We sell pet toys through online shops, and we own the tooling and hand-assembly line behind them.
We need a small remote-controlled toy car that tows a feather lure to keep an indoor cat busy, sold with its hand-held remote.

1. Volume is 200,000 sets a year. This is a cheap product, and cost decides most arguments.
2. The car, without the lure and whatever carries it, fits within 80 mm long, 75 mm wide and 50 mm high. The remote fits within 80 × 40 × 17 mm.
3. The car weighs no more than 110 g.
4. It reaches at least 0.6 m/s on hard floor, and also runs on short-pile carpet.
5. It can pivot out of a corner without room for a driving curve.
6. It plays alone, noticing walls and furniture and turning away. It also obeys the remote from 10 m indoors.
7. When a cat knocks it over, it gets back on its wheels unaided.
8. It carries a lure of up to 3 g, which the owner changes by hand.
9. One charge gives two hours of play. It charges at 5 V through USB Type-C, and a plug body of 12.5 × 6.5 mm must seat fully.
10. The remote runs on one CR2032 cell (20 mm across, 3.2 mm thick), in a compartment that meets UL 4200A.
11. Hair winds round axles, so the owner must be able to pull the driven wheels off without tools.
12. It survives claws and a 4 kg cat stepping on it.
13. All tooling is paid for by this product alone. Avoid parts that differ only in being left- or right-handed.

**Design reasoning**

**What the floor and the cat ask**

1. **Loads.** I budget 95 g for the car, or 0.93 N. I take short carpet to drag at a third of the weight, 0.31 N. A start at a quarter of g adds about 0.23 N, so the treads need 0.54 N together. For a 4 kg cat stepping on the car I put half its weight, 20 N, on one wheel.

**Turning in a corner, and landing upside down**

2. **Two driven wheels and a free nose roller.** Running the wheels at different speeds steers the car, and running them in opposition pivots it. One drive motor with a steered axle needs a linkage and cannot pivot, so it loses. The price is that the roller skids in turns.

3. **A springy tail to right the car.** Wheels taller than the body would let it drive either way up, but it would then lie on its own tail and lure. Instead the tail props the overturned car, and a kick from the motors is meant to tip it back.

**Two motors in a narrow body**

4. **Motors side by side, facing opposite ways.** Each N20-size motor is 15 mm long, and its gears and cover add 8.75 mm. End to end, two would take 47.5 mm. Even at the full 75 mm width, only 43.6 mm remains between the side panels. Side by side they fit into 35.6 mm. The gearbox is tilted by 37°, which lifts the motors over the battery cell. The right-hand train is the left one turned over, so case, cover, gears and shaft each need one mould or tool.

5. **A 30:1 train.** With 35 mm wheels, 0.6 m/s is 327 rpm, so a 12,000 rpm motor allows at most 36:1. Three stages, 9:27, 9:30 and 10:30, give 400 rpm and 0.73 m/s. Running torque is 0.25 mN·m × 30 × 0.73 = 5.5 mN·m a wheel. The two wheels push with 2 × 5.5 / 17.5 = 0.63 N against the 0.54 N needed.
   - The first two stages are module 0.3. The last is 0.4, since it carries the largest tooth force: 11.7 mN·m / 6 mm = 2.0 N at the current limit.
   - The second gear is acetal between nylon gears. The first mesh is nylon on nylon and relies on its grease.

6. **Keeping the nose down.** At the current limit the wheels push with 2 × 11.7 / 17.5 = 1.3 N, more than the car weighs. With the centre of mass an estimated 11 mm ahead of the axle and 22 mm up, the nose lifts at 11/22 = 0.5 g. The controller therefore ramps the voltage over 0.4 s, which holds starts to about a quarter of g. Only the righting kick skips the ramp.

**Hair on the axles**

7. **Snap-on wheels.** Each wheel's disc sits on the flat of a 3 mm steel half-shaft. Two barbed fingers snap 0.3 mm into a groove and let go at an estimated 10 to 20 N. Under the cat, the shaft sees 20 N × 4.2 mm / 2.0 mm³ = 42 MPa where its flat begins, which is low for steel.

**A closed body that can still be moulded**

8. **Roof, nose and chin in one piece.** The front that a cat claws then has no joint between shells. The shells meet under the belly, behind the nose roller, and round the stern. The shells' ABS walls are mostly 2.5 mm, so that the stern's lip and rebate can share the thickness. Grey side panels are trapped between the shells, and the gear covers' bearing spigots fill their holes and carry the body.

**Seeing furniture**

9. **Infrared echo behind a dark visor.** Two emitters and a 38 kHz receiver look through infrared-passing polycarbonate. A black silicone hood gives each its own tunnel and presses 0.25 mm on the visor, so that light cannot leak straight across to the receiver.

**Power, charging and wires**

10. **One protected 250 mAh pouch cell.** At an estimated mean draw of 0.1 A it lasts 2.5 h; at the 0.15 A of steady running, 1.7 h. The controller limits each motor to 0.11 V / 0.5 Ω = 0.22 A, so a double stall takes 0.44 A, under the 0.5 A fuse.
    - One silicone cover closes the USB socket and is also the power key.
    - Leads run from the cell, from each motor and from the sensor board to plugs on the main board. None crosses a moving joint.

**Lure and remote**

11. **Ring and sprung loop.** The tail is TPU and ends in a ring of soft 3 mm cord. The lure's nylon cap has a loop with a 1 mm split, through which the owner works the cord.

12. **Remote.** A silicone mat carries two rockers and two single keys over six switches. The cell's door has two hooks and a captive screw, so opening it takes a tool and no screw is left loose.

**Making**

- Injection moulding suits the rigid plastics, tail and gears at this volume. Ribs and posts along the draw mostly get 0.7° of draft. The upper shell needs three slides.
- Gear cases and covers are glass-filled PBT, stiff enough to hold the gear centres and to serve as greased plain bearings.
- Tyres, port cover, key mat and eye hood are compression-moulded silicone.
- Half-shafts are cold headed with their collar. Knurl and groove are rolled, and the flat is milled.
- Motors, cells, pins, connectors, switches, feathers and 13 screws are bought.

**Assembly**

1. Press pinions onto the motors and pins into the cases, and lay both motors between the cases.
2. Fit gears and shafts, grease them and screw the covers on.
3. Stick the cell into the lower shell and clip its leads. Lower in the gearbox with its panels, then the main board.
4. Screw on the baffle, slide in the sensor board and plug in the leads, the cell's last. Pull the port cover's strap through its panel.
5. Bond visor and light guide into the upper shell. Hook its chin on with the stern raised 13°, swing it down and drive four screws from below.
6. Bond in the nose-wheel holder. Push on the wheels, plug in the tail and hook on the lure.
7. Build the remote from its front: mat, board, back, cell, door.

Wheels and lure are made to come off by hand. Reaching the battery means prising out the bonded nose holder, because it locks the chin. That buys a nose without a joint between shells. Whether your markets demand a replaceable battery is still to be asked; if so, the holder's bond must give way to screws.

**Check against the brief**

1. Volume: suited to moulding. Cost: not costed.
2. Size: met. The car is 71 × 67 × 44 mm, and the remote 69 × 36 × 15 mm over its keys.
3. Mass: the budget of 95 g is under the limit of 110 g, but the parts' masses still have to be added up to show that the car keeps to it.
4. Speed: 0.73 m/s by calculation, unloaded. Even carpet's 0.31 N takes only 0.12 of each motor's 1.1 mN·m, which leaves 0.65 m/s, so hard floor is met under the remote. Alone, 250 rpm gives 0.46 m/s; whether that will do is yours to say. Carpet is to be tested, with 3 mm under the belly.
5. Pivoting: met by opposed wheels; with its nose against both walls, the car first backs off about 12 mm.
6. Avoiding and range: to be tested. Sensing reaches an estimated 100 mm, but a ramped stop from full speed takes ½ × 0.73 × 0.4 = 0.15 m. In play alone the controller therefore holds the wheels to 250 rpm, from which the stop takes about 60 mm.
7. Righting: to be tested. The kick's 2 × 11.7 = 23 mN·m lifts 0.93 N on an arm of 25 mm at most, and only until the wheels are up to speed. Whether that suffices must be worked out first, and the tail reshaped if not.
8. Lure: a 3 g lure is allowed for; the force to change it is to be tested.
9. Play time: 2.5 h by estimate, to be tested, but steady running misses two hours. The controller must pause often enough to average 250 / 2 = 125 mA, or the cell must grow. A TP4057 charges it from 5 V, also untested. The recess for the plug body runs 1.5 mm ahead of the port cover; with 1 mm the body's front corners would have no margin. This way they have 6 − √(4.55² + 3.25²) = 0.4 mm, and the panel's rim there is 1.1 mm wide. Full seating is to be tested.
10. Coin cell: the door is built for UL 4200A; certification is to be tested.
11. Wheels off by hand: pull to be tested.
12. Claws and cat's weight: the shaft holds by calculation. Wheels, bearing spigots, shells, nose roller and resistance to claws are to be tested.
13. Handed parts: met. One tyre serves both sides. A handed pair would take a second mould only so that the swirls mirror, so I give up the mirrored look. The panels differ because one carries the socket.

The motors' current limit lies in the controller's program, with the fuse and the cell's own protection behind it, and needs a bench test. But without that limit one stalled motor draws 3.7 V / 8.2 Ω = 0.45 A, which the 0.5 A fuse lets pass, and heats up over the cell. Before release each motor therefore needs a cut-off of its own that ends such a stall without the program. This need is missed, and the model doesn't have the cut-offs. Their kind and trip point have to be worked out: a winding 80 K hotter draws only 3.7 V / (8.2 Ω × 1.31) = 0.34 A, while a plain resettable fuse that surely holds 0.22 A surely trips only at about twice that. The bench must show that the cut-off trips even on a hot winding, yet lets the permitted 0.22 A through.

design.py (build123d, millimetres) builds the pieces and their assembly, and ends with product, the parts list, where each made piece names the folder of its shop programs. Its other words: bodies: what moves as one, the first standing still; joins: how the copies of a body hold; joints: a tree, each at 0 in the pose drawn; flexible: thin and springy; couples: gears, screws, belts and cables; rolls: how it runs on the floor; cables: drawn only; order: each copy with the way it comes from, and how far; show: about six seconds of the product at work; slack: loose by nature, but captive; along: threaded on before the wire is fixed; beside: lies by the product; limbs: a latch, tab or flap that bends as part of its piece; yearly: how many are made in a year; spec: the ratings, loads, sizes and flows of such a product; turn: leaves its place by turning; lead: screwed in along its way; drives: what moves each axis; tools: tool points with their payload. Part 1 of 3:

FILE: design.py
"""Remote-controlled cat toy car with its pill remote. x: the car's left, y: rearward, origin on the floor under the axle."""
import math
from functools import cache

from build123d import *


BOTTOM = (Align.CENTER, Align.CENTER, Align.MIN)
TOP = (Align.CENTER, Align.CENTER, Align.MAX)
DRAFT = 0.7
FAR = 60  # length of a cut through everything

# Thread-forming screws 1.7
SCREW_D, SCREW_L, REMOTE_SCREW_L, SCREW_PITCH = 1.7, 8, 6, 0.64
DOOR_SCREW_L, WAIST_D, WAIST_L, CAPTIVE_D = 5.5, 1.15, 1.7, 1.4  # captive to UL 4200A: its waist turns in a hole that its thread can't pass
PILOT_D, PILOT_L, CLEAR_D, HEAD_ROOM_D, BOSS_D, TUBE_D = 1.35, 7, 1.9, 3.7, 3.8, 5.6

# Body: a capsule. Roof, nose and chin are one moulding; belly and stern are the other
SEAM_Z = 22  # the widest line; the shells meet on it behind the wheels
BODY_R, NOSE_Y, BACK_Y = 23.6, -28.6, -5
ROOF_H, BELLY_H, BELLY_FLAT = 21.9, 19, 5
ROOF_FULL, BELLY_FULL = 0.78, 0.88
CHIN_Y = -34  # the shells meet under the belly here
CHIN_EDGE, CHIN_PLAY = [(FAR, CHIN_Y), (14.5, CHIN_Y), (12, -37.3)], 0.05  # half of that seam, which steps round the cell
WALL, LIP_H, LIP_X, LIP_PLAY = 2.5, 1.1, 12, 0.2
TUB_GAP, TUB_WALL, TUB_TOP, TUB_LAP = 0.2, 1.6, 15, 1.5  # the lower shell's prow, inside the chin
THROAT_X, THROAT_R, THROAT_Z, THROAT_BACK, THROAT_LEAN = 12.9, 20.6, 18, -35, 4  # the nose is cored through the visor's window
SWING_AT, SWING, SWING_ROOM = (0, -38, 3), 13, 1  # the upper shell goes on chin first, and its stern swings down past the panels' ends
BODY_SCREWS = [(13.7, -18.5), (-13.7, -23.5), (5.8, 12), (-5.8, 12)]  # clear of the staggered motors
BODY_JOINTS, BOSS_TOPS, SCREW_SEAT = [30, 30, 22.5, 22.5], [37.2, 37.2, 32.7, 32.7], 1.6  # where tube and boss meet, and where the boss is cored to
ROOF_RIBS, WEB_T, ROOF_RIB_Z, KEEPER_Y, KEEPER_Z = (-21, 3), 1.5, 36.3, -10.4, 39.25

# Visor: half of its edge, on a plane VISOR_REACH from the eye that it is cut from
VISOR_EYE, VISOR_RISE, VISOR_REACH = (0, -26.5, 17), 54, 20
VISOR_EDGE = [(0, 16.9), (6, 16.8), (10.3, 16.2), (12.4, 14.2), (12.5, 10.4), (11.6, 4.6), (11.4, -0.6), (11.9, -5.6), (12.4, -10.2), (11.4, -13.3), (8.4, -15), (4, -15.8), (0, -16)]
VISOR_T, VISOR_PLAY, LEDGE = 1.6, 0.2, 2
GLUE = 0.03
VISOR_SKIN = VISOR_T - GLUE

# The lamp glows through a thin spot in the roof, left of the visor's rear corner
LAMP_AT, LAMP_Z, LAMP_D, LAMP_SKIN = (13.5, -24.4), 24, 3.2, 1  # its light guide

# Side panels and port cover
PANEL_Y, PANEL_L, PANEL_H, PANEL_X = -16.8, 49.6, 24.4, 19.9
PANEL_T, PANEL_PLAY = 2.1, 0.1
PANEL_IN = PANEL_X - PANEL_T
GROOVE_PITCH, GROOVE_W, GROOVE_DEEP, GROOVE_LEAN, BORDER = 1.7, 0.7, 0.3, 28, 1.1
FIELD_Y, FIELD_L, FIELD_H = -27.7, 20, 5.6
RAIL_Y, RAIL_L, RAIL_RUN, RAIL_X, TONGUE_T, TONGUE_H = -19.6, 13, 1.6, 15.7, 0.9, 0.8
STOP_Y, STOP_W, STOP_H = -31.9, 2.4, 2.7
COVER_Y, COVER_L, COVER_H, COVER_PROUD, NAIL_GAP = -30.3, 17.2, 12, 0.4, 1.5
COVER_SINK, COVER_SKIN, COVER_PLAY, BUNG_GRIP, BUNG_L = 1, 0.7, 0.05, 0.3, 1.3
KEY_BAY_Y, POWER_PLUNGER, POWER_GAP = -27.9, (3.2, 2.2), 0.1  # behind KEY_BAY_Y only the switch backs the cover
FLAP_ROOT, HINGE_W, STRAP_Y, STRAP = 26.4, 1.2, -31.9, (5.4, 1.1)
STRAP_AT = (STRAP_Y, FLAP_ROOT + STRAP[1] / 2)
ANCHOR_BARB, ANCHOR_L, PULL_TAB = (1.2, 0.55), 2.2, (1.6, 3)

# Wheels; x is measured outward from the car's middle
WHEEL_R, TYRE_IN, CAP_R, CAP_X, CROWN_X, DISC_R = 17.5, 21.4, 6.6, 32.6, 33.5, 12
AXLE_Z = WHEEL_R
RIBS = 24
TYRE_ROWS = [  # x, radius, depth of the flutes, their swirl in degrees
    (TYRE_IN, 15.6, 0, 27), (21.8, 16.7, 0, 26), (22.8, 17.4, 0, 25), (24, 17.45, 0.05, 23), (25.2, 16.9, 0.2, 20), (26.4, 16.1, 0.35, 16.5),
    (27.6, 15, 0.45, 12.5), (28.8, 13.7, 0.5, 8.5), (29.9, 12.2, 0.45, 5), (30.9, 10.5, 0.3, 2.3), (31.8, 8.7, 0.1, 0.6), (CAP_X, CAP_R + 0.1, 0, 0)]
HUB_RIM, HUB_BELLY, HUB_NECK, HUB_WALL = (12.7, 23), (10.8, 26), (6.7, 27.8), 3.1  # radius and x
HUB_KEYS, HUB_KEY, HUB_KEY_W = 6, (11, 27.6), 1.4
SLEEVE_D, SLEEVE_X, SPIGOT_TO = 5.6, 20, 19.6
SHAFT_D, SHAFT_FLAT, SHAFT_FROM, FLAT_FROM, SHAFT_TO = 3, 2.5, 1, 19.8, 31.8
CATCH_D, CATCH_FROM, CATCH_TO = 2.4, 28.6, 29.8  # the shaft's groove
FINGER_W, FINGER_LEAN, FINGER_ROOT, FINGER_TIP, BARB_FROM, BARB_CREST = 1.9, 3, 1.45, 1.15, 28, (29.2, 29.4)
COLLAR_D, KNURL_D, RUN_PLAY, PRESS = 4.8, 3.2, 0.12, 0.1
TYRE_GRIP = 0.975  # the tyre's hollow, as a share of the hub

# Nose wheel
ROLLER_Y, ROLLER_R, ROLLER_W = -44, 6, 4.2
WELL_W, WELL_Z, WELL_R = 9.3, 13.4, 4
WELL_BACK, WELL_WALL, HOLDER_PLAY = -36.3, 1.3, 0.05
HOLDER_GATE_Y, GATE_POCKET = -40.1, (1.5, 0.5)  # the well's roof has room for the vestige of the holder's gate
CHEEK_R, CHEEK_IN, CHEEK_OUT, HOOD_W, HOOD_ROOM = 3.1, 2.3, 4.3, 6.4, 0.45
NOSE_PIN_D, NOSE_PIN_L, NOSE_PIN_END, ROLLER_PLAY = 1.5, 8, 3.4, 0.2  # shut in between its blind hole and the well's wall

# Gearbox, one side: Z outward along the axle, X toward the motors. The other side is the same, turned over.
GEARBOX_TILT = 37
FINE, COARSE, SHIFT, BACKLASH = 0.3, 0.4, 0.4, 0.05  # modules, profile shift and what the wheels' teeth are thinned by
MOTOR_TEETH, FIRST_WHEEL, FIRST_PINION, SECOND_WHEEL, SECOND_PINION, OUTPUT_WHEEL = 9, 27, 9, 30, 10, 30
STAGES = [OUTPUT_WHEEL / SECOND_PINION, SECOND_WHEEL / FIRST_PINION, FIRST_WHEEL / MOTOR_TEETH]
RATIO = math.prod(STAGES)
MOTOR_W, MOTOR_H, MOTOR_L, MOTOR_BOSS_D, MOTOR_SHAFT_D, MOTOR_SHAFT_L = 12, 10, 15, 4, 1, 3.8  # N20 can
MOTOR_AT, MOTOR_FLAT, PINION_PRESS, TAG_X, SECOND_ANGLE = (16, -5.65), 0.8, 0.03, 3.8, -2
MOTOR_RPM, MOTOR_RUN, MOTOR_STALL, GEAR_YIELD = 12000, 0.00025, 0.0011, 0.73  # N m at the motor
CELL_VOLTS, MOTOR_OHMS, SENSE_VOLTS, SENSE_OHMS = 3.7, 8.2, 0.11, 0.5  # the controller cuts each pulse at SENSE_VOLTS across each sense resistor
STALL_AMPS, LIMIT_AMPS = CELL_VOLTS / MOTOR_OHMS, SENSE_VOLTS / SENSE_OHMS
START_RAMP = 0.4  # seconds from rest to full voltage, and back: 0.23 g, and the nose lifts at 0.5 g
PLATE_IN, PLATE_OUT, CAGE_WALL, PINION_FROM = 7.55, 9, 1.2, 8.7
LEVEL_1, LEVEL_2, LEVEL_3, GEAR_TOP, FACE_W = 9.2, 11, 12.85, 14.6, 1.3  # where the three wheels begin
LID_IN, LID_OUT, LID_WALL, LUG_T, GEAR_ROOM, END_PLAY = 15.15, 16.25, 1.05, 1.3, 0.35, 0.2
GEAR_PIN_D, GEAR_PIN_L, GEAR_HUB_D, OUTPUT_HUB_D = 1, 10, 2.5, 5.6
PIN_PRESS, PIN_PLAY, PIN_BOSS_D, PIN_BOSS_TO, LEAD_IN = 0.01, 0.04, 2.9, 17, 0.4
COLLAR_FROM, COLLAR_TO, AXLE_BOSS_D, BEARING_L = 9.15, 10.3, 6.2, 2.9
SHAFT_PROFILE = [  # radius and x
    (0, SHAFT_FROM), (SHAFT_D / 2 - 0.3, SHAFT_FROM), (SHAFT_D / 2, SHAFT_FROM + 0.3), (SHAFT_D / 2, COLLAR_FROM), (COLLAR_D / 2, COLLAR_FROM), (COLLAR_D / 2, COLLAR_TO),
    (KNURL_D / 2, COLLAR_TO), (KNURL_D / 2, GEAR_TOP - 0.5), (SHAFT_D / 2, GEAR_TOP - 0.1), (SHAFT_D / 2, SHAFT_TO - 0.3), (SHAFT_D / 2 - 0.3, SHAFT_TO), (0, SHAFT_TO)]
FIRST_GATE, SECOND_GATE, OUTPUT_GATE, GATE_ROOM = 2, 2.6, 3.8, (0.7, 0.4)  # each wheel's gate from its axis, and the groove in which the first one's vestige runs
CASE_SCREWS = [(0.3, -10.6), (6.6, 8.3)]
PEGS_NEAR = [(-8, 0), (13, 0), (5, -9)]
CRADLE_X, RIB_T = 6.5, 1.5

# Boards and cell, in the car's frame
BOARD_T, BOARD_Z, BOARD_R, BOARD_BACK, BOARD_LEFT, BOARD_RIGHT = 1, 19.4, 20.3, -24.4, 17.5, -16.3
BOARD_TOP = BOARD_Z + BOARD_T
BOARD_SCREWS = [(12, -40.1), (-12, -40.1)]
BOARD_RESTS, POST_FOOT_Z = [(14.6, -32.7), (-14.6, -29)], 12.6
LEAD_X, LEAD_Y, LEAD_Z, LEAD_D, NOTCH_X, NOTCH_W, CLIP_X = -16.5, -35.6, 14.7, 0.8, -13.4, 4.4, -13.2  # the cell's leads, their clip and the board's notch
USB_Y, USB_MOUTH_X, USB_W, USB_H, USB_L = -32.7, 18.7, 8.94, 3.2, 6.8  # USB Type-C receptacle
USB_MOUTH, USB_Z = (8.34, 2.56), BOARD_TOP + USB_H / 2  # USB Type-C
KEY_AT, KEY_Z, KEY_TIP = (15.6, -24.75), BOARD_TOP + 1.2, 1.95
SH_SOCKETS = {"left motor": (-6.6, -27.6), "right motor": (5.2, -27.6), "sensor": (-0.7, -34.2)}  # JST SH
CELL_SOCKET = (-13.2, -30.2)  # Molex PicoBlade
SOCKET_H = 4.25
SENSOR_Y, SENSOR_W, SENSOR_H, EYE_Z, EMITTER_X = -40, 18, 13, 28.2, 5.9
EMITTER_D, EMITTER_FLANGE, RECEIVER = 3, (3.8, 1), (5, 4, 2.2)  # 3 mm LED and IRM-H638T
LENS_AT, LENS_D, LENS_TOP, TUNNEL_D = (-1, 0), 3, 4, 3.6  # the IRM-H638T's lens stands at one end of its body
SENSOR_PADS = [(x, 11.3) for x in (-7.2, -4.6, 4.6, 7.2)]  # above the hood's shoulders
BAFFLE_T, BAFFLE_BACK, LIP_TOP, POST_TOP = 1.2, -37.9, 24.6, 30
HOOD_T, HOOD_WALL, HOOD_SQUEEZE, SOLDER_ROOM = 3.2, 0.7, 0.25, (4.2, 8.2, 0.6)
SENSOR_Z = BOARD_TOP + BAFFLE_T
EYE_PLACES = [(s * EMITTER_X, 0) for s in (1, -1)]
CELL, CELL_Y, CELL_R = (20, 22, 8), -23.5, 1.6  # 802020 pouch over its protection board, with 0.7 above it to swell
BAY_Z, BAY_TOP, BAY_WALL, BAY_PLAY, TAPE_T, TAPE_W = 4.6, 10.8, 1.2, 0.5, 0.8, 14

# Tail and lure
SEAT_AT, SEAT_TILT, FLANGE_R = (0, 11.9, 36.9), 45, 5.4
TAIL_LEAN, TAIL_L, STEM_R, NECK_R, RING_R, CORD_R = 21, 39.2, 2, 1.6, 8.9, 1.5
TAIL_ROOT = 6  # where the flare ends and the stem bends
PLUG, PLUG_DEEP, BEAD = (6, 4), 5.4, 0.45
LURE_DROOP, LURE_SAG, LURE_R, LURE_TO = 39, 0.3, 4.5, 20
LOOP_R, LOOP_FROM, LOOP_TO, LOOP_W, LOOP_EDGE, SCOOP_TO = 2.8, -1.65, 7.5, 2.8, 0.5, 9.5
SPLIT_Z, SPLIT_W, SPLIT_SLANT = 2.2, 1, 25  # the loop is sprung over the ring here
QUILL_R, QUILL_L = 3.2, 11.2
FEATHERS, TUFT_AT, TUFT_R, TUFT_L = 12, 23, 16.5, 16  # the tips lie on an ovoid, whose middle is TUFT_AT beyond the cap's mouth
BARB_ROWS = [(8, 1), (18, 2), (29, 3), (40, 4), (52, 4), (63, 5), (75, 6), (86, 6), (97, 7), (109, 2), (121, 2)]  # degrees round the ovoid from its far pole, barbs
BARB_FORM = [(0, 0.08), (0.2, 0.25), (0.4, 0.42), (0.55, 0.55), (0.7, 0.58), (0.85, 0.4), (1, 0.1)]  # share of a barb's length, and its width there
BARB_BOW, BARB_KEEL = (0.25, 0.65), 0.6  # its knee, as shares of its spread and of its reach; its thickness, as a share of its width
PINK = (2, 4, 7, 11)

# Remote: X along it, Y up its face, Z toward the thumb
REMOTE_L, REMOTE_W, REMOTE_FRONT, REMOTE_CROWN = 69, 36, 6, 5
REMOTE_BACK, REMOTE_BEVEL, REMOTE_FLAT, REMOTE_WALL = 8, 6.6, 14, 2
REMOTE_AT, REMOTE_TURN, REMOTE_LEAN = (-126.3, 51.3), 48, 17
ROCKER_L, KEY_D, KEY_TOP, KEY_PLAY = 18.4, 7.5, 7, 0.2
PLUNGER_D, KEY_GAP = 2.2, 0.2
DRIVE_KEY, MODE_KEY, STEER_KEY, SPEED_KEY, SPEED_SIZE = (-14.4, 0), (-1.3, 0), (16, -1.7), (16, 6.7), (6.2, 3.8)
ROCKER_ARM = 4.8
ARROWS = [((DRIVE_KEY[0], DRIVE_KEY[1] + s * ROCKER_ARM), 90 * s) for s in (1, -1)] + [((STEER_KEY[0] + s * ROCKER_ARM, STEER_KEY[1]), 90 - 90 * s) for s in (-1, 1)]
SWITCHES = [at for at, _ in ARROWS] + [MODE_KEY, SPEED_KEY]
REMOTE_BOARD_Z, REMOTE_BOARD, SWITCH_H = -0.4, (60, 28.5), 1.5
REMOTE_BOARD_TOP = REMOTE_BOARD_Z + BOARD_T
MAT_X, MAT, MAT_TOP, MAT_WEB, MAT_RIM = 1.9, (52.4, 23), 3.3, 0.7, 1.3  # a free web runs round every key, and the left screw's boss stands in a notch of the rim
REMOTE_SCREWS, REMOTE_PEGS, REMOTE_SEAT_Z = [(23.5, 4.6), (-23.5, -4.6)], [(4.5, 7.5), (4.5, -7.5)], REMOTE_BOARD_Z - 1.2
COIN_X, COIN_D, COIN_H, COIN_Z = -3, 20, 3.2, -1.2  # CR2032
CONTACT_W, CONTACT_T = 3, 0.2
DOOR_X, DOOR, DOOR_T, DOOR_SCREW, DOOR_SEAT_Z = 2.3, (34.6, 24), 1.2, (15.6, 0), -5.3
DOOR_NOTCH, DOOR_NOTCH_Y = (1.6, 5), -5  # for a fingernail, and for the vestige of the door's gate
LATCH_SPAN, LATCH_W, LATCH_L, LATCH_T, HOOK_ROOT_X, LEDGE_Z = 13, 4.5, 1.4, 1.05, COIN_X - COIN_D / 2 - 0.85, REMOTE_WALL - REMOTE_BACK + 0.35


def polar(r, degrees):
    return r * math.cos(math.radians(degrees)), r * math.sin(math.radians(degrees))


def bearing(a, b):
    return math.degrees(math.atan2(b[1] - a[1], b[0] - a[0]))


def centres(module, pinion, wheel):
    return module * (pinion + wheel) / 2


def first_gear_place():
    """Where the first gear meshes with both the motor's pinion and the second gear."""
    a, b, c = centres(FINE, FIRST_PINION, SECOND_WHEEL), centres(FINE, MOTOR_TEETH, FIRST_WHEEL), math.dist(SECOND_AT, MOTOR_AT)
    dx, dy = polar(a, bearing(SECOND_AT, MOTOR_AT) - math.degrees(math.acos((a * a + c * c - b * b) / (2 * a * c))))
    return SECOND_AT[0] + dx, SECOND_AT[1] + dy


def meshed(at, turn, teeth, other_at, other_teeth):
    """The turn that lays a gear's teeth into the gaps of the gear at `at`."""
    line = bearing(at, other_at)
    return line + 180 + 180 / other_teeth - (turn - line) * teeth / other_teeth


SECOND_AT = polar(centres(COARSE, SECOND_PINION, OUTPUT_WHEEL), SECOND_ANGLE)
FIRST_AT = first_gear_place()
PINS = (FIRST_AT, SECOND_AT)
SECOND_TURN = meshed((0, 0), 0, OUTPUT_WHEEL, SECOND_AT, SECOND_PINION)
FIRST_TURN = meshed(SECOND_AT, SECOND_TURN, SECOND_WHEEL, FIRST_AT, FIRST_PINION)
PINION_TURN = meshed(FIRST_AT, FIRST_TURN, FIRST_WHEEL, MOTOR_AT, MOTOR_TEETH)
OTHER_MOTOR_AT = (MOTOR_AT[0], -MOTOR_AT[1])
CASE_BOSSES = [(x, -y) for x, y in CASE_SCREWS]

LEFT, RIGHT = (Plane((0, 0, AXLE_Z), (0, *polar(1, 180 - GEARBOX_TILT)), (s, 0, 0)).location for s in (1, -1))
VISOR = Plane(VISOR_EYE, (1, 0, 0), (0, *polar(1, 180 - VISOR_RISE)))
SEAT = Plane(SEAT_AT, (1, 0, 0), (0, *polar(1, 90 - SEAT_TILT)))
TAIL = Pos(SEAT_AT) * Rot(-TAIL_LEAN, 0, 0)
RING_TOP = (TAIL * Pos(0, 0, TAIL_L + RING_R)).position
LURE = Plane(RING_TOP, (0, *polar(1, 90 - LURE_DROOP)), (0, *polar(1, -LURE_DROOP))).location * Pos(-LURE_SAG, 0)
SENSOR = Plane.XZ.offset(-SENSOR_Y).location * Pos(0, SENSOR_Z)
EYE = SENSOR * Pos(0, EYE_Z - SENSOR_Z, BOARD_T)
REMOTE = Pos(*REMOTE_AT, polar(REMOTE_W / 2, REMOTE_LEAN)[0]) * Rot(0, 0, REMOTE_TURN) * Rot(90 - REMOTE_LEAN, 0, 0)


# ---------------------------------------------------------------- shared forms

def post(at, d, z0, z1, draft=DRAFT):
    """A round boss or hole, d across at z0, that widens toward z1."""
    tip = Plane((*at, z0), z_dir=(0, 0, z1 - z0))
    if not draft:
        return Solid.make_cylinder(d / 2, abs(z1 - z0), tip)
    return Solid.make_cone(d / 2, d / 2 + abs(z1 - z0) * math.tan(math.radians(draft)), abs(z1 - z0), tip)


def pilot(at, mouth, floor):
    """The drafted hole in which a screw forms its thread."""
    return post(at, PILOT_D - 0.08, floor, mouth, 0.55)


def lead_in(at, d, mouth, floor):
    """A cone of 45 degrees that opens a hole of d toward its mouth."""
    return post(at, d, floor, mouth, 45)


def rib(at, size, z0, z1):
    """A rib of that size at z0, that thickens toward z1."""
    with BuildPart() as p:
        with BuildSketch(Plane((*at, z0), (1, 0, 0), (0, 0, z1 - z0))):
            Rectangle(*size)
        extrude(amount=abs(z1 - z0), taper=-DRAFT)
    return p.part


def slab(x, y, z):
    return Solid.make_box(x[1] - x[0], y[1] - y[0], z[1] - z[0], Plane((x[0], y[0], z[0])))


def wrapped(circles):
    """The outline of a belt laid round circles (centre, radius) that are given counter-clockwise."""
    pairs = list(zip(circles, circles[1:] + circles[:1]))
    normals = [bearing(a, b) - math.degrees(math.acos((r - s) / math.dist(a, b))) for (a, r), (b, s) in pairs]
    on = lambda circle, angle: Vector(circle[0]) + Vector(polar(circle[1], angle))
    with BuildSketch() as s:
        with BuildLine():
            for (a, b), normal, following in zip(pairs, normals, normals[1:] + normals[:1]):
                Line(on(a, normal), on(b, normal))
                CenterArc(b[0], b[1], normal, (following - normal) % 360)
        make_face()
    return s.sketch


def capsule(section, length, place):
    """A half section in the XZ plane, run round both ends of a straight length along Y."""
    with BuildPart() as p:
        end = section.moved(Pos(0, length / 2))
        revolve(end, Axis((0, length / 2, 0), (0, 0, 1)), 180)
        extrude(end, length, dir=(0, -1, 0))
        add(p.part.rotate(Axis.Z, 180))
    return p.part.moved(place)


@cache
def hull(side, inset=0):
    """The body above (1) or below (-1) its widest line, inset from the skin."""
    r = BODY_R - inset
    h, flat, full = (ROOF_H - inset, 0, ROOF_FULL) if side > 0 else (inset - BELLY_H, BELLY_FLAT, BELLY_FULL)
    with BuildSketch(Plane.XZ) as section:
        with BuildLine():
            Bezier((r, 0), (r, h), (flat, h), weights=[1, full, 1])
            Polyline(*[(flat, h)] * (flat > 0), (0, h), (0, 0), (r, 0))
        make_face()
    return capsule(section.sketch.face(), BACK_Y - NOSE_Y, Pos(0, (NOSE_Y + BACK_Y) / 2, SEAM_Z))


def seam_band(outer, inner, deep):
    """A band below the seam between two insets: the lip, or its rebate."""
    with BuildPart() as p:
        with BuildSketch(Plane.XY.offset(SEAM_Z)):
            with Locations((0, (NOSE_Y + BACK_Y) / 2)):
                SlotCenterToCenter(BACK_Y - NOSE_Y, 2 * (BODY_R - outer), rotation=90)
                SlotCenterToCenter(BACK_Y - NOSE_Y, 2 * (BODY_R - inner), rotation=90, mode=Mode.SUBTRACT)
        extrude(amount=-deep)
    return p.part


def seam_rebate():
    return seam_band(WALL / 2 - LIP_PLAY / 2, WALL + 0.5, LIP_H + LIP_PLAY)


def ahead_of(y):
    return slab((-FAR, FAR), (-FAR, y), (-FAR, FAR))


def chin_zone(grow=0):
    """All that lies ahead of the seam under the belly."""
    edge = [(x, y + grow) for x, y in CHIN_EDGE]
    with BuildPart() as p:
        with BuildSketch() as plan:
            Polygon((FAR, -FAR), *edge, *[(-x, y) for x, y in edge[::-1]], (-FAR, -FAR), align=None)
            fillet(plan.vertices().filter_by_position(Axis.X, -BODY_R, BODY_R), 3)
        extrude(amount=SEAM_Z)
    return p.part


@cache
def nose_throat():
    """The way down from the visor's window into the chin, between the two pillars."""
    with BuildPart() as p:
        with BuildSketch(Plane((0, NOSE_Y, THROAT_Z))):
            Circle(THROAT_R)
            Rectangle(2 * THROAT_X, FAR, mode=Mode.INTERSECT)
        extrude(amount=FAR / 2, taper=-DRAFT)
        split(bisect_by=Plane((0, THROAT_BACK, THROAT_Z), z_dir=(0, *polar(1, 180 - THROAT_LEAN))))
    return p.part


@cache
def roof_room():
    """The room under the roof, behind the pillars."""
    return hull(1, WALL) - ahead_of(CHIN_Y)


@cache
def chin_room():
    """The room in the chin, below the throat and the pillars."""
    return hull(-1, WALL) - slab((-THROAT_X + 0.2, THROAT_X - 0.2), (-FAR, FAR), (THROAT_Z, FAR))


@cache
def panel_opening():
    with BuildPart() as p:
        with BuildSketch(Plane.YZ):
            with Locations((PANEL_Y, SEAM_Z)):
                draft = 2 * PANEL_X * math.tan(math.radians(DRAFT))
                SlotOverall(PANEL_L - draft, PANEL_H - draft)
        extrude(amount=FAR, both=True, taper=-DRAFT)
    return p.part


def swing_room():
    """Behind the wheels the upper shell stands off the panels' ends."""
    return panel_opening().moved(Pos(0, SWING_ROOM)) - ahead_of(PANEL_Y + PANEL_L / 4)


def panel_rails(side):
    """The two rails of a shell, and their grooves for the panels' tongues; the upper grooves run on past their rails, since that shell comes from ahead."""
    edge = SEAM_Z + side * PANEL_H / 2
    along = (RAIL_Y - RAIL_L / 2, RAIL_Y + RAIL_L / 2 + RAIL_RUN * (side > 0))
    rails = [slab(sorted((s * RAIL_X, s * PANEL_X)), (along[0] - 1, RAIL_Y + RAIL_L / 2 + 1), sorted((edge - side, edge + side * 4))) & hull(side, WALL / 2) for s in (1, -1)]
    grooves = [slab(sorted((s * (PANEL_IN - TONGUE_T - PANEL_PLAY), s * (PANEL_IN + PANEL_PLAY))), along, sorted((edge - side, edge + side * (TONGUE_H + PANEL_PLAY)))) for s in (1, -1)]
    return rails, grooves


def panel_stops(side):
    """Two ribs of a shell that back the panels' front ends against a finger or the charging plug."""
    tip = SEAM_Z + side * (PANEL_H / 2 - STOP_H)
    return [rib((s * (PANEL_IN - PANEL_PLAY - STOP_W / 2), STOP_Y), (STOP_W, WEB_T), tip, tip + side * 8) for s in (1, -1)]


@cache
def visor_cone(ahead=0):
    """The cone on whose face the visor's edge lies; moved ahead, it is narrower."""
    with BuildPart() as p:
        for size in (0.5, 4):
            with BuildSketch(VISOR.offset(ahead + size * VISOR_REACH)):
                with BuildLine():
                    Spline([(x * size, y * size) for x, y in VISOR_EDGE], tangents=((1, 0), (-1, 0)))
                    mirror(about=Plane.YZ)
                make_face()
        loft(ruled=True)
    return p.part


def tail_plug(grow, z0, z1):
    """The upright oval of the tail's plug, which keeps the ring square to the car; it widens upward."""
    with BuildPart() as p:
        with BuildSketch(Plane((0, SEAT_AT[1], z0))):
            SlotOverall(PLUG[0] + 2 * grow, PLUG[1] + 2 * grow)
        extrude(amount=z1 - z0, taper=-DRAFT)
    return p.part


def lamp_rod(less=0):
    """A rod from just over the lamps up into the roof."""
    return post(LAMP_AT, LAMP_D - 2 * less, SEAM_Z + ROOF_H, LAMP_Z) & hull(1, LAMP_SKIN + less)


def nose_well(grow, back):
    """The arched recess under the nose; its sides lean out downward."""
    with BuildPart() as p:
        with BuildSketch(Plane.XZ.offset(-back)) as arch:
            with Locations((0, WELL_Z + grow)):
                Trapezoid(WELL_W + 2 * grow + 0.5, 20, 89, align=(Align.CENTER, Align.MAX))
            fillet(arch.vertices().group_by(Axis.Y)[-1], WELL_R + grow)
        extrude(amount=20)
        add(Solid.make_box(FAR, FAR, FAR, Plane((-FAR / 2, back, -7)).rotated((1, 0, 0))), mode=Mode.SUBTRACT)
    return p.part


def gearbox_rod(at, d):
    """A rod across the car through a point of the gearbox's left side."""
    return post(at, d, -PLATE_OUT, PLATE_OUT, 0).moved(LEFT)


LOW_BOSS = (LEFT * Pos(CASE_BOSSES[0])).position
SOCKET_Z = SEAT_AT[2] - PLUG_DEEP


# ---------------------------------------------------------------- body

def upper_inside():
    """Short screw bosses with their gussets, the tail's socket, the panels' stops, the ribs that hold the gearbox down and those that stiffen the roof."""
    bosses = [post(at, BOSS_D, z, SEAM_Z + ROOF_H) for at, z in zip(BODY_SCREWS, BODY_JOINTS)]
    ribs = [rib((s * CRADLE_X, KEEPER_Y), (RIB_T, 4.4), KEEPER_Z, SEAM_Z + ROOF_H) for s in (1, -1)]
    ribs += [rib((0, y), (2 * RAIL_X, WEB_T), ROOF_RIB_Z, SEAM_Z + ROOF_H) for y in ROOF_RIBS]
    ribs += [rib((math.copysign(RAIL_X - 0.2, x), y), (1.4, 2.2), SEAM_Z + PANEL_H / 2, SEAM_Z + ROOF_H) for x, y in BODY_SCREWS[:2]]
    return [part & hull(1, WALL / 2) for part in (*bosses, *ribs, *panel_stops(1), tail_plug(1.3, SOCKET_Z, SEAM_Z + ROOF_H))]


def roof_pilots():
    return [pilot(*boss) for boss in zip(BODY_SCREWS, BODY_JOINTS, BOSS_TOPS)]


def make_upper_shell():
    """Roof, nose and chin, with no seam between them."""
    rails, grooves = panel_rails(1)
    lip = seam_band(WALL / 2 + LIP_PLAY / 2, WALL - LIP_PLAY, LIP_H) & slab((-LIP_X, LIP_X), (0, FAR), (0, FAR))
    with BuildPart() as p:
        add([hull(1), hull(-1) & chin_zone()])
        for room in (roof_room(), chin_room(), nose_throat(), nose_well(0, WELL_BACK)):
            add(room, mode=Mode.SUBTRACT)
        add([lip, *rails])
        add([panel_opening(), swing_room(), *grooves], mode=Mode.SUBTRACT)
        add(upper_inside())
        add(roof_pilots(), mode=Mode.SUBTRACT)
        # The visor's window and ledge
        add(visor_cone() - hull(1, VISOR_T), mode=Mode.SUBTRACT)
        add(visor_cone(LEDGE), mode=Mode.SUBTRACT)
        add(lamp_rod(), mode=Mode.SUBTRACT)
        # The tail's seat and socket
        with Locations(SEAT):
            Cylinder(2 * FLANGE_R, 5, align=BOTTOM, mode=Mode.SUBTRACT)
        add(tail_plug(0, SOCKET_Z, SEAM_Z + ROOF_H), mode=Mode.SUBTRACT)
    return p.part


def cell_bay():
    """A smooth trough with room for the cell and its foam."""
    with BuildPart() as p:
        add(rib((0, CELL_Y), (CELL[0] + 2 * BAY_PLAY, CELL[1] + 2 * TAPE_T), BAY_Z, BOARD_Z))
        fillet(p.faces().sort_by(Axis.Z)[0].edges().filter_by(Axis.Y), CELL_R + BAY_PLAY)
    return p.part


def lead_clip():
    """A fork that holds the cell's two leads under the board's notch."""
    top = BOARD_Z - 2.6
    return rib((CLIP_X, LEAD_Y), (BAY_WALL, NOTCH_W), top, 0) - rib((CLIP_X, LEAD_Y), (2 * BAY_WALL, 2 * LEAD_D), LEAD_Z - LEAD_D / 2, top)


def lower_inside():
    """Screw tubes, the board's posts, the gearbox's cradle, the wall round the cell, the leads' clip, the panels' stops, the webs at nose, axle and stern, and the nose well."""
    tubes = [post(at, TUBE_D, z, 0) for at, z in zip(BODY_SCREWS, BODY_JOINTS)]
    posts = [post(at, BOSS_D, BOARD_Z, 0) for at in BOARD_SCREWS] + [post(at, 2.2, BOARD_Z, 0) for at in BOARD_RESTS]
    saddles = [rib((s * CRADLE_X, 0), (RIB_T, 7.6), AXLE_Z - 1.6, 0) + rib((s * CRADLE_X, LOW_BOSS.Y - 0.1), (RIB_T, 8.4), LOW_BOSS.Z - 0.7, 0) for s in (1, -1)]
    saddles = [s - gearbox_rod((0, 0), AXLE_BOSS_D + 0.4) - gearbox_rod(CASE_BOSSES[0], BOSS_D + 0.6) for s in saddles]
    bay = rib((0, CELL_Y), (CELL[0] + 2 * (BAY_PLAY + BAY_WALL), CELL[1] + 2 * (TAPE_T + BAY_WALL)), BAY_TOP, 0)
    webs = [rib((0, BOARD_SCREWS[0][1]), (2 * BOARD_SCREWS[0][0], WEB_T), BOARD_Z - 2.6, 0), rib((0, BODY_SCREWS[2][1]), (2 * BODY_SCREWS[2][0], WEB_T), AXLE_Z, 0),
            rib((0, 0), (2 * CRADLE_X, WEB_T), AXLE_Z - AXLE_BOSS_D / 2 - 1, 0)]
    room = hull(-1, WALL / 2) + slab((-FAR, FAR), (-FAR, FAR), (SEAM_Z, FAR))
    return [part & room for part in (*tubes, *posts, *saddles, bay, lead_clip(), *webs, *panel_stops(-1), nose_well(WELL_WALL, WELL_BACK + WELL_WALL))]


def lower_hollows():
    """What is open from below: the nose well and the screws' wells."""
    pocket = post((0, HOLDER_GATE_Y), GATE_POCKET[0], WELL_Z + GATE_POCKET[1], ROLLER_R)
    return [nose_well(0, WELL_BACK), pocket, *(post(at, HEAD_ROOM_D, z - SCREW_SEAT, -FAR / 4, 0.55) for at, z in zip(BODY_SCREWS, BODY_JOINTS))]


def prow():
    """A tub inside the chin, which backs it and carries the nose well and the board's front posts."""
    return (hull(-1, WALL / 2) & chin_zone(TUB_LAP) & slab((-FAR, FAR), (-FAR, FAR), (0, TUB_TOP))) - hull(-1, WALL + TUB_GAP + TUB_WALL)


def make_lower_shell():
    rails, grooves = panel_rails(-1)
    with BuildPart() as p:
        add(hull(-1))
        add(hull(-1, WALL), mode=Mode.SUBTRACT)
        add(seam_rebate(), mode=Mode.SUBTRACT)
        add([*rails, prow()])
        add([panel_opening(), *grooves], mode=Mode.SUBTRACT)
        add(lower_inside())
        add(chin_zone(CHIN_PLAY) - hull(-1, WALL + TUB_GAP), mode=Mode.SUBTRACT)
        add([cell_bay(), *lower_hollows()], mode=Mode.SUBTRACT)
        add([post(at, CLEAR_D, 0, z, 0) for at, z in zip(BODY_SCREWS, BODY_JOINTS)], mode=Mode.SUBTRACT)
        add([pilot(at, BOARD_Z, POST_FOOT_Z) for at in BOARD_SCREWS], mode=Mode.SUBTRACT)
    return p.part


def make_visor():
    with BuildPart() as p:
        add(hull(1))
        add(hull(1, VISOR_SKIN), mode=Mode.SUBTRACT)
        add(visor_cone(VISOR_PLAY), mode=Mode.INTERSECT)
    return p.part


def make_light_guide():
    with BuildPart() as p:
        add(lamp_rod(GLUE))
    return p.part


def panel_grooves(field_y, field_l, field_h):
    """Slanted grooves inside the panel's border and round its plain field, in the panel's y and z."""
    with BuildSketch() as room:
        with Locations((PANEL_Y, SEAM_Z)):
            SlotOverall(PANEL_L - 2 * BORDER - GROOVE_W, PANEL_H - 2 * BORDER - GROOVE_W)
        with Locations((field_y, SEAM_Z)):
            SlotOverall(field_l + GROOVE_W, field_h + GROOVE_W, mode=Mode.SUBTRACT)
        with Locations((0, AXLE_Z)):
            Circle(SLEEVE_D / 2 + 1.6, mode=Mode.SUBTRACT)
    way, count = Vector(polar(PANEL_H, 90 + GROOVE_LEAN)), round(PANEL_L / GROOVE_PITCH / 2) + 1
    middles = [Vector(PANEL_Y + k * GROOVE_PITCH, SEAM_Z) for k in range(-count, count + 1)]
    runs = [room.face().intersect(Edge.make_line(m - way, m + way)) for m in middles]
    with BuildSketch() as grooves:
        for line in (e for run in runs if run for e in run.edges() if e.length > 0.3):
            with Locations(line.center()):
                SlotCenterToCenter(line.length, GROOVE_W, rotation=90 + GROOVE_LEAN)
    return grooves.sketch


def panel(*field):
    """A left-hand panel: grooved face, seat for the gear cover's spigot, and a tongue along each long edge."""
    with BuildPart() as p:
        with BuildSketch(Plane.YZ.offset(PANEL_IN)):
            with Locations((PANEL_Y, SEAM_Z)):
                SlotOverall(PANEL_L - 2 * PANEL_PLAY, PANEL_H - 2 * PANEL_PLAY)
            with Locations((0, AXLE_Z)):
                Circle(SLEEVE_D / 2 + PANEL_PLAY, mode=Mode.SUBTRACT)
        extrude(amount=PANEL_T)
        with BuildSketch(Plane.YZ.offset(PANEL_IN)):
            with Locations((RAIL_Y, SEAM_Z)):
                with GridLocations(0, PANEL_H - TONGUE_H, 1, 2):
                    Rectangle(RAIL_L - 4 * PANEL_PLAY, 3 * TONGUE_H)
        extrude(amount=-TONGUE_T)
        with BuildSketch(Plane.YZ.offset(PANEL_X)):
            add(panel_grooves(*field))
        extrude(amount=-GROOVE_DEEP, mode=Mode.SUBTRACT)
    return p.part


def make_left_panel():
    with BuildPart() as p:
        add(panel(COVER_Y - NAIL_GAP / 4, COVER_L + NAIL_GAP / 2 + 2 * BORDER, COVER_H + 2 * BORDER))
        # The cover's recess runs on ahead of it, for a fingernail and for the 12.5 x 6.5 body of a USB Type-C plug
        with BuildSketch(Plane.YZ.offset(PANEL_X)):
            with Locations((COVER_Y - NAIL_GAP / 2, SEAM_Z)):
                SlotOverall(COVER_L + NAIL_GAP, COVER_H)
        extrude(amount=-COVER_SINK, mode=Mode.SUBTRACT)
        # Openings for the power key, the USB Type-C socket and the cover's strap
        with BuildSketch(Plane.YZ.offset(PANEL_X)):
            with Locations((COVER_Y, SEAM_Z)):
                SlotOverall(COVER_L, COVER_H)
            with Locations((KEY_BAY_Y, SEAM_Z)):
                Rectangle(COVER_L, FAR, align=(Align.MIN, Align.CENTER), mode=Mode.INTERSECT)
            with Locations((USB_Y + 1, USB_Z)):
                RectangleRounded(USB_W + 2.4, USB_H + 0.4, 1.4)
            with Locations(STRAP_AT):
                Rectangle(*(v + 2 * COVER_PLAY for v in STRAP))
        extrude(amount=-PANEL_T, mode=Mode.SUBTRACT)
    return p.part


def make_right_panel():
    with BuildPart() as p:
        add(panel(FIELD_Y, FIELD_L, FIELD_H))
        mirror(about=Plane.YZ, mode=Mode.REPLACE)
    return p.part


def make_port_cover():
    """Flap of the charging socket and power key in one: it swings up on a thin web, and its rear end sinks onto the switch."""
    underside, thick = Plane.YZ.offset(PANEL_X - COVER_SINK), COVER_SINK + COVER_PROUD
    with BuildPart() as p:
        with BuildSketch(underside):
            with Locations((COVER_Y, SEAM_Z)):
                SlotOverall(COVER_L - 2 * COVER_PLAY, COVER_H - 2 * COVER_PLAY)
        extrude(amount=thick)
        fillet(p.faces().sort_by(Axis.X)[-1].edges(), 0.3)
        # The hinge's groove, and the rebate that takes a fingernail under the front tip
        with BuildSketch(underside):
            with Locations((COVER_Y, FLAP_ROOT)):
                Rectangle(COVER_L, HINGE_W, align=(Align.CENTER, Align.MAX))
            with Locations((COVER_Y - COVER_L / 2, SEAM_Z)):
                Rectangle(2 * NAIL_GAP, COVER_H)
        extrude(amount=thick - COVER_SKIN, mode=Mode.SUBTRACT)
        # Bung that grips in the socket's mouth, and plunger
        with BuildSketch(underside):
            with Locations((USB_Y, USB_Z)):
                RectangleRounded(USB_MOUTH[0] + BUNG_GRIP, USB_MOUTH[1] + BUNG_GRIP, 1.2 + BUNG_GRIP / 2)
        extrude(amount=-BUNG_L)
        chamfer(p.faces().sort_by(Axis.X)[0].edges(), BUNG_GRIP)
        with BuildSketch(underside):
            with Locations((KEY_AT[1], KEY_Z)):
                RectangleRounded(*POWER_PLUNGER, 0.5)
        extrude(amount=KEY_AT[0] + KEY_TIP + POWER_GAP - underside.origin.X)
        # Strap with a wide barbed head, and the tab by which it is drawn through the panel from inside
        with BuildSketch(underside):
            with Locations(STRAP_AT):
                Rectangle(*STRAP)
        extrude(amount=COVER_SINK - PANEL_T - ANCHOR_L)
        with BuildSketch(Plane.YZ.offset(PANEL_IN - ANCHOR_L)):
            with Locations((STRAP_Y - (STRAP[0] - PULL_TAB[0]) / 2, STRAP_AT[1])):
                Rectangle(PULL_TAB[0], STRAP[1])
        extrude(amount=-PULL_TAB[1])
        for x, share in ((PANEL_IN, 1), (PANEL_IN - 0.6, 1), (PANEL_IN - ANCHOR_L, 0)):
            with BuildSketch(Plane.YZ.offset(x)):
                with Locations(STRAP_AT):
                    Rectangle(*(v + 2 * share * barb for v, barb in zip(STRAP, ANCHOR_BARB)))
        loft(ruled=True)
    return p.part


# ---------------------------------------------------------------- wheels

def hub_form(inset=0, size=1):
    """The hub's dome; a size narrower, it is the tyre's hollow."""
    rim, belly, neck = ((size * r - across * inset, x - along * inset) for (r, x), across, along in ((HUB_RIM, 1, 0), (HUB_BELLY, 0.8, 0.6), (HUB_NECK, 1, 0.6)))
    cap = (size * CAP_R - inset, CAP_X - inset)
    with BuildPart() as p:
        with BuildSketch(Plane.XZ):
            with BuildLine():
                ThreePointArc(rim, belly, neck)
                Line(neck, cap)
                TangentArc((0, CROWN_X - inset), cap, tangent=(1, 0))
                Polyline((0, CROWN_X - inset), (0, rim[1]), rim)
            make_face()
        revolve(axis=Axis.Z)
        if not inset:
            with BuildSketch(Plane.XY.offset(HUB_KEY[1])):
                with PolarLocations(HUB_KEY[0] - 2, HUB_KEYS, 180 / HUB_KEYS):
                    Rectangle(4, HUB_KEY_W)
            extrude(amount=-3, taper=-2)
    return p.part


def hub_pockets():
    """Room for the disc's fingers to spread, and the socket that steadies and stops the wheel on the shaft's tip."""
    return [post((0, 0), SLEEVE_D + 1, CROWN_X - HUB_WALL + 0.1, CATCH_FROM), post((0, 0), SHAFT_D + RUN_PLAY, SHAFT_TO + 0.1, CATCH_TO)]


def make_hub():
    with BuildPart() as p:
        add(hub_form())
        add([hub_form(HUB_WALL), *hub_pockets()], mode=Mode.SUBTRACT)
    return p.part


def make_tyre():
    with BuildPart() as p:
        for x, r, deep, swirl in TYRE_ROWS:
            with BuildSketch(Plane.XY.offset(x)):
                with BuildLine():
                    Spline([polar(r - deep * (0, 0.5, 1, 0.5)[k % 4], swirl + 90 * k / RIBS) for k in range(4 * RIBS)], periodic=True)
                make_face()
        loft()
        add(hub_form(size=TYRE_GRIP), mode=Mode.SUBTRACT)
        add(post((0, 0), 2 * DISC_R, TYRE_IN, HUB_RIM[1], 0), mode=Mode.SUBTRACT)
    return p.part


def finger_wedge():
    """The fingers narrow toward their tips, so that the mould shuts on a slope between them."""
    root = FINGER_W / 2 + (CATCH_TO - HUB_RIM[1]) * math.tan(math.radians(DRAFT))
    flank = [(root + (HUB_RIM[1] - x) * math.tan(math.radians(FINGER_LEAN)), x) for x in (SLEEVE_X, CATCH_TO)]
    with BuildPart() as p:
        with BuildSketch(Plane.XZ):
            Polygon(*flank, *[(-half, x) for half, x in flank[::-1]], align=None)
        extrude(amount=DISC_R, both=True)
    return p.part


def disc_bore():
    """Round on one side and flat on the other, like the shaft; it runs on between the fingers."""
    round_side = post((0, 0), SHAFT_D + RUN_PLAY / 2, HUB_RIM[1], SLEEVE_X) & slab((-FAR, 0), (-FAR, FAR), (0, FAR))
    return round_side + (rib((0, 0), (FINGER_W, SHAFT_D + 0.04), CATCH_TO, SLEEVE_X) & finger_wedge())


def disc_fingers():
    """Two fingers whose crescent barbs snap into the shaft's groove; their ramps of 40 degrees let go at a pull of 10 to 20 N, for clearing hair."""
    root, r, barb = HUB_RIM[1], SHAFT_D / 2, (SHAFT_D - CATCH_D) / 2
    inner = lambda x: r + 0.02 + (CATCH_TO - x) * math.tan(math.radians(DRAFT))
    back = inner(root) + FINGER_ROOT
    with BuildPart() as p:
        add(slab((-r, r), (r / 3, r + barb), (BARB_FROM, CATCH_TO)))
        with BuildSketch(Plane.YZ):
            Polygon((-barb, BARB_FROM), (r + barb + 0.04, BARB_FROM), *[(r - barb, x) for x in BARB_CREST], (r + 0.03, CATCH_TO), (-barb, CATCH_TO), align=None)
        revolve(axis=Axis((0, -barb, 0), (0, 0, 1)), mode=Mode.SUBTRACT)
        with BuildSketch(Plane.YZ):
            Polygon((inner(root), root), (back + 0.4, root), (back, root + 0.4), (inner(CATCH_TO) + FINGER_TIP, CATCH_TO), (inner(CATCH_TO), CATCH_TO), align=None)
        extrude(amount=FINGER_W, both=True)
        add(finger_wedge(), mode=Mode.INTERSECT)
    return [p.part, p.part.mirror(Plane.XZ)]

def make_wheel_disc():
    """Carries the wheel on the shaft's flat."""
    with BuildPart() as p:
        with BuildSketch(Plane.XY.offset(HUB_RIM[1])):
            Circle(DISC_R - 0.05)
        extrude(amount=TYRE_IN - HUB_RIM[1])
        add(post((0, 0), SLEEVE_D, SLEEVE_X, TYRE_IN))
        add(disc_bore(), mode=Mode.SUBTRACT)
        add(disc_fingers())
        # Spigot in the hub's mouth
        with BuildSketch(Plane.XZ):
            mouth = HUB_RIM[0] - HUB_WALL - 0.05
            Polygon((mouth - 2.4, HUB_RIM[1]), (mouth, HUB_RIM[1]), (mouth - 1.2, HUB_RIM[1] + 0.9), (mouth - 2.3, HUB_RIM[1] + 0.9), align=None)
        revolve(axis=Axis.Z)
    return p.part


def make_half_shaft():
    """Collar, knurled seat for the output gear, and groove and flat for the wheel."""
    with BuildPart() as p:
        with BuildSketch(Plane.XZ):
            Polygon(*SHAFT_PROFILE, align=None)
            with Locations((CATCH_D / 2, CATCH_FROM)):
                Rectangle(SHAFT_D, CATCH_TO - CATCH_FROM, align=Align.MIN, mode=Mode.SUBTRACT)
        revolve(axis=Axis.Z)
        add(slab((SHAFT_FLAT - SHAFT_D / 2, SHAFT_D), (-SHAFT_D, SHAFT_D), (FLAT_FROM, SHAFT_TO)), mode=Mode.SUBTRACT)
    return p.part


def holder_hood():
    """The roller's room in the holder."""
    with BuildPart() as p:
        with BuildSketch(Plane.YZ):
            with Locations((ROLLER_Y, ROLLER_R - 5)):
                SlotCenterToCenter(10, 2 * (ROLLER_R + HOOD_ROOM), rotation=90)
        extrude(amount=HOOD_W / 2, both=True)
        fillet(p.edges().filter_by(Axis.X, reverse=True), ROLLER_W / 2 + HOOD_ROOM)
    return p.part


def holder_cheeks():
    with BuildPart() as p:
        with BuildSketch(Plane.YZ):
            add(wrapped([((ROLLER_Y, ROLLER_R), CHEEK_R), ((ROLLER_Y, WELL_Z + 1), CHEEK_R + 0.12)]))
        extrude(amount=WELL_W)
        add(rib(((CHEEK_IN + CHEEK_OUT) / 2, ROLLER_Y), (CHEEK_OUT - CHEEK_IN, 2 * ROLLER_R), 2, SEAM_Z), mode=Mode.INTERSECT)
        fillet(p.faces().sort_by(Axis.X)[-1].edges(), 0.9)
        mirror(about=Plane.YZ)
        add(nose_well(-HOLDER_PLAY, WELL_BACK - HOLDER_PLAY), mode=Mode.INTERSECT)
    return p.part


def nose_pin_hole(length):
    return Solid.make_cylinder((NOSE_PIN_D + RUN_PLAY / 2) / 2, length, Plane((NOSE_PIN_END, ROLLER_Y, ROLLER_R), z_dir=(-1, 0, 0)))


def make_nose_holder():
    with BuildPart() as p:
        add(nose_well(-HOLDER_PLAY, WELL_BACK - HOLDER_PLAY))
        add(hull(-1), mode=Mode.INTERSECT)
        add(holder_hood(), mode=Mode.SUBTRACT)
        add(holder_cheeks())
        add(nose_pin_hole(WELL_W), mode=Mode.SUBTRACT)
    return p.part


def make_nose_roller():
    with BuildPart() as p:
        Cylinder(ROLLER_R, ROLLER_W)
        fillet(p.edges().filter_by(GeomType.CIRCLE), ROLLER_W / 2 - 0.1)
        # Cored out behind the holder's cheeks
        for s in (1, -1):
            with BuildSketch(Plane.XY.offset(s * ROLLER_W / 2)):
                Circle(CHEEK_R - 0.2)
                Circle(NOSE_PIN_D + 0.15, mode=Mode.SUBTRACT)
            extrude(amount=-s * 1.1, mode=Mode.SUBTRACT)
        Hole((NOSE_PIN_D + ROLLER_PLAY) / 2)
    return p.part


# ---------------------------------------------------------------- gearbox

def tip_radius(module, teeth):
    return module * (teeth / 2 + (1.1 - SHIFT if teeth >= FIRST_WHEEL else 1 + SHIFT))


def toothed(module, teeth, z0, z1):
    """Involute teeth, 20 degrees; pinions are shifted out and wheels in. One tooth points along X."""
    wheel = teeth >= FIRST_WHEEL
    shift, pressure = -SHIFT if wheel else SHIFT, math.radians(20)
    pitch = module * teeth / 2
    base, root, tip = pitch * math.cos(pressure), pitch - module * (1.4 - shift), tip_radius(module, teeth)
    involute = lambda angle: math.tan(angle) - angle
    thick = module * (math.pi / 2 + 2 * shift * math.tan(pressure)) - BACKLASH * wheel
    half = lambda r: math.degrees(thick / (2 * pitch) + involute(pressure) - involute(math.acos(min(base / r, 1))))
    radii = (base, base + 0.4 * (tip - base), tip)
    with BuildPart() as p:
        with BuildSketch(Plane.XY.offset(z0)):
            with BuildLine():
                for k in range(teeth):
                    mid, following = 360 * k / teeth, 360 * (k + 1) / teeth
                    Line(polar(root, mid - half(root)), polar(base, mid - half(base)))
                    ThreePointArc([polar(r, mid - half(r)) for r in radii])
                    Line(polar(tip, mid - half(tip)), polar(tip, mid + half(tip)))
                    ThreePointArc([polar(r, mid + half(r)) for r in radii[::-1]])
                    Polyline(polar(base, mid + half(base)), polar(root, mid + half(root)), polar(root, following - half(root)))
            make_face()
        extrude(amount=z1 - z0)
    return p.part


def make_pinion():
    with BuildPart() as p:
        add(toothed(FINE, MOTOR_TEETH, PINION_FROM, MOTOR_L / 2 + MOTOR_SHAFT_L))
        with BuildSketch():
            Circle((MOTOR_SHAFT_D - PINION_PRESS) / 2)
            with Locations((MOTOR_FLAT - MOTOR_SHAFT_D / 2 - PINION_PRESS / 2, 0)):
                Rectangle(1, 2, align=(Align.MIN, Align.CENTER), mode=Mode.SUBTRACT)
        extrude(amount=FAR, mode=Mode.SUBTRACT)
        add(lead_in((0, 0), MOTOR_SHAFT_D / 2, PINION_FROM, PINION_FROM + LEAD_IN), mode=Mode.SUBTRACT)
    return p.part


def gear_bore(level):
    return post((0, 0), GEAR_PIN_D + RUN_PLAY, level, GEAR_TOP, 0) + lead_in((0, 0), GEAR_PIN_D, level, level + LEAD_IN / 2)


def make_first_gear():
    with BuildPart() as p:
        add(toothed(FINE, FIRST_WHEEL, LEVEL_1, LEVEL_1 + FACE_W))
        add(toothed(FINE, FIRST_PINION, LEVEL_1 + FACE_W, LEVEL_3))
        add(gear_bore(LEVEL_1), mode=Mode.SUBTRACT)
    return p.part


def make_second_gear():
    with BuildPart() as p:
        add(toothed(FINE, SECOND_WHEEL, LEVEL_2, LEVEL_2 + FACE_W))
        add(toothed(COARSE, SECOND_PINION, LEVEL_2 + FACE_W, GEAR_TOP))
        add(gear_bore(LEVEL_2), mode=Mode.SUBTRACT)
    return p.part


def make_output_gear():
    with BuildPart() as p:
        add(post((0, 0), OUTPUT_HUB_D, COLLAR_TO, LEVEL_3, 0))
        add(toothed(COARSE, OUTPUT_WHEEL, LEVEL_3, GEAR_TOP))
        Hole((KNURL_D - PRESS) / 2, depth=FAR)
        with Locations((0, 0, COLLAR_TO)):
            Cone(KNURL_D / 2 + 0.2, KNURL_D / 2 - 0.1, 0.3, align=BOTTOM, mode=Mode.SUBTRACT)
    return p.part


def motor_outline(grow=0):
    with BuildSketch() as s:
        Circle(MOTOR_W / 2 + grow)
        Rectangle(FAR, MOTOR_H + 2 * grow, mode=Mode.INTERSECT)
    return s.sketch


def gear_chamber(grow):
    turning = [((0, 0), tip_radius(COARSE, OUTPUT_WHEEL)), (FIRST_AT, tip_radius(FINE, FIRST_WHEEL)), (MOTOR_AT, MOTOR_BOSS_D / 2), (SECOND_AT, tip_radius(FINE, SECOND_WHEEL))]
    return wrapped([(at, r + GEAR_ROOM + grow) for at, r in turning])


def lugs(places):
    with BuildSketch() as s:
        for at in places:
            with Locations(at):
                with Locations(polar(1.5, bearing(at, (5, 0)))):
                    SlotCenterToCenter(3, BOSS_D + 0.6, rotation=bearing(at, (5, 0)))
    return s.sketch


def motor_cage(grow):
    with BuildSketch() as s:
        with Locations((MOTOR_AT[0], 0)):
            RectangleRounded(MOTOR_W + 2 * grow + 0.2, MOTOR_H - 2 * MOTOR_AT[1] + 2 * grow + 0.2, 5.3)
    return s.sketch


def case_hollows():
    """What is open on the gears' side: the seats that the pins are pressed into, the groove under the first gear's gate, the relief behind the shaft's bearing, and the long bosses' coring."""
    seats = [post(at, GEAR_PIN_D - PIN_PRESS, PLATE_IN, z, 0) + lead_in(at, GEAR_PIN_D - 2 * PIN_PRESS, z, z - 0.3) for at, z in zip(PINS, (LEVEL_1, LEVEL_2))]
    groove = post(FIRST_AT, 2 * (FIRST_GATE + GATE_ROOM[0]), PLATE_OUT - GATE_ROOM[1], PLATE_OUT, 0) - post(FIRST_AT, GEAR_HUB_D, PLATE_IN, PLATE_OUT, 0)
    return [*seats, groove, post((0, 0), SHAFT_D + 0.3, SHAFT_FROM + 1 + BEARING_L, LEVEL_1), *(post(at, 1.6, PILOT_L - PLATE_IN + 1.2, LEVEL_1) for at in CASE_BOSSES)]


def make_gear_case():
    """A plate with the cage for both motors on its inner side; its own motor's nose and the other's tags come through it."""
    with BuildPart() as p:
        with BuildSketch(Plane.XY.offset(PLATE_IN)) as plate:
            add([gear_chamber(LID_WALL), lugs(CASE_SCREWS + CASE_BOSSES), motor_cage(CAGE_WALL + 0.15)])
            add(Face(plate.face().outer_wire()))
        extrude(amount=PLATE_OUT - PLATE_IN)
        with BuildSketch(Plane.XY.offset(0.05)):
            add(motor_cage(CAGE_WALL))
        extrude(amount=PLATE_IN - 0.05, taper=-DRAFT)
        add(rib((CASE_BOSSES[1][0] + BOSS_D / 2, CASE_BOSSES[1][1]), (BOSS_D, BOSS_D - 0.2), 0.05, PLATE_IN))
        with BuildSketch(Plane.XY.offset(PLATE_IN)):
            with Locations(MOTOR_AT, OTHER_MOTOR_AT):
                add(motor_outline(0.05))
        extrude(amount=-PLATE_IN, taper=-DRAFT, mode=Mode.SUBTRACT)
        add(post((0, 0), AXLE_BOSS_D, SHAFT_FROM + 1, PLATE_IN))
        # Two long bosses bear on the other case's plate, and take its screws
        add([post(at, BOSS_D, -PLATE_IN, PLATE_IN) for at in CASE_BOSSES])
        add([pilot(at, -PLATE_IN, PILOT_L - PLATE_IN) for at in CASE_BOSSES], mode=Mode.SUBTRACT)
        # Thrust pads round the pins' seats, and a floor under the second; the first pin stands on the motor's face, and the panel is just beyond the tips of both
        add([post(at, GEAR_HUB_D, PLATE_OUT, z - END_PLAY / 2, 0) for at, z in zip(PINS, (LEVEL_1, LEVEL_2))])
        add(post(SECOND_AT, PIN_BOSS_D, PLATE_IN - LID_WALL, PLATE_IN))
        add(case_hollows(), mode=Mode.SUBTRACT)
        with BuildSketch(Plane.XY.offset(PLATE_OUT)):
            Circle((SHAFT_D + RUN_PLAY) / 2)
            with Locations(MOTOR_AT):
                Circle(MOTOR_BOSS_D / 2 + 0.02)
            with Locations(OTHER_MOTOR_AT):
                SlotOverall(2 * TAG_X + 2.4, 5.4)
            with Locations(CASE_SCREWS):
                Circle(CLEAR_D / 2)
        extrude(amount=-PLATE_OUT, mode=Mode.SUBTRACT)
        add([post(at, 0.9, PLATE_OUT + 1.2, PLATE_OUT, 7) for at in lid_dowels()])
    return p.part


def lid_dowels():
    """Three tapered pegs just inside the cover's wall: one behind the axle, and one on each flank, which clock it."""
    rim = gear_chamber(-0.65).wire()
    return [tuple(rim.distance_to_with_closest_points(Vector(near))[1])[:2] for near in PEGS_NEAR]


def lid_bores():
    """The half shaft's bearing and the pins' sockets, each with a cone that finds what enters it."""
    sockets = [post(at, GEAR_PIN_D + PIN_PLAY, LEVEL_3, PIN_BOSS_TO, 0) + lead_in(at, GEAR_PIN_D, top + END_PLAY, top + END_PLAY + LEAD_IN) for at, top in zip(PINS, (LEVEL_3, GEAR_TOP))]
    mouth, neck = GEAR_TOP + END_PLAY, SPIGOT_TO - BEARING_L
    return [post((0, 0), SHAFT_D + RUN_PLAY, LEVEL_3, SPIGOT_TO, 0), post((0, 0), SHAFT_D + 0.3, neck, LEVEL_3), lead_in((0, 0), SHAFT_D + 0.2, mouth, mouth + LEAD_IN), *sockets]
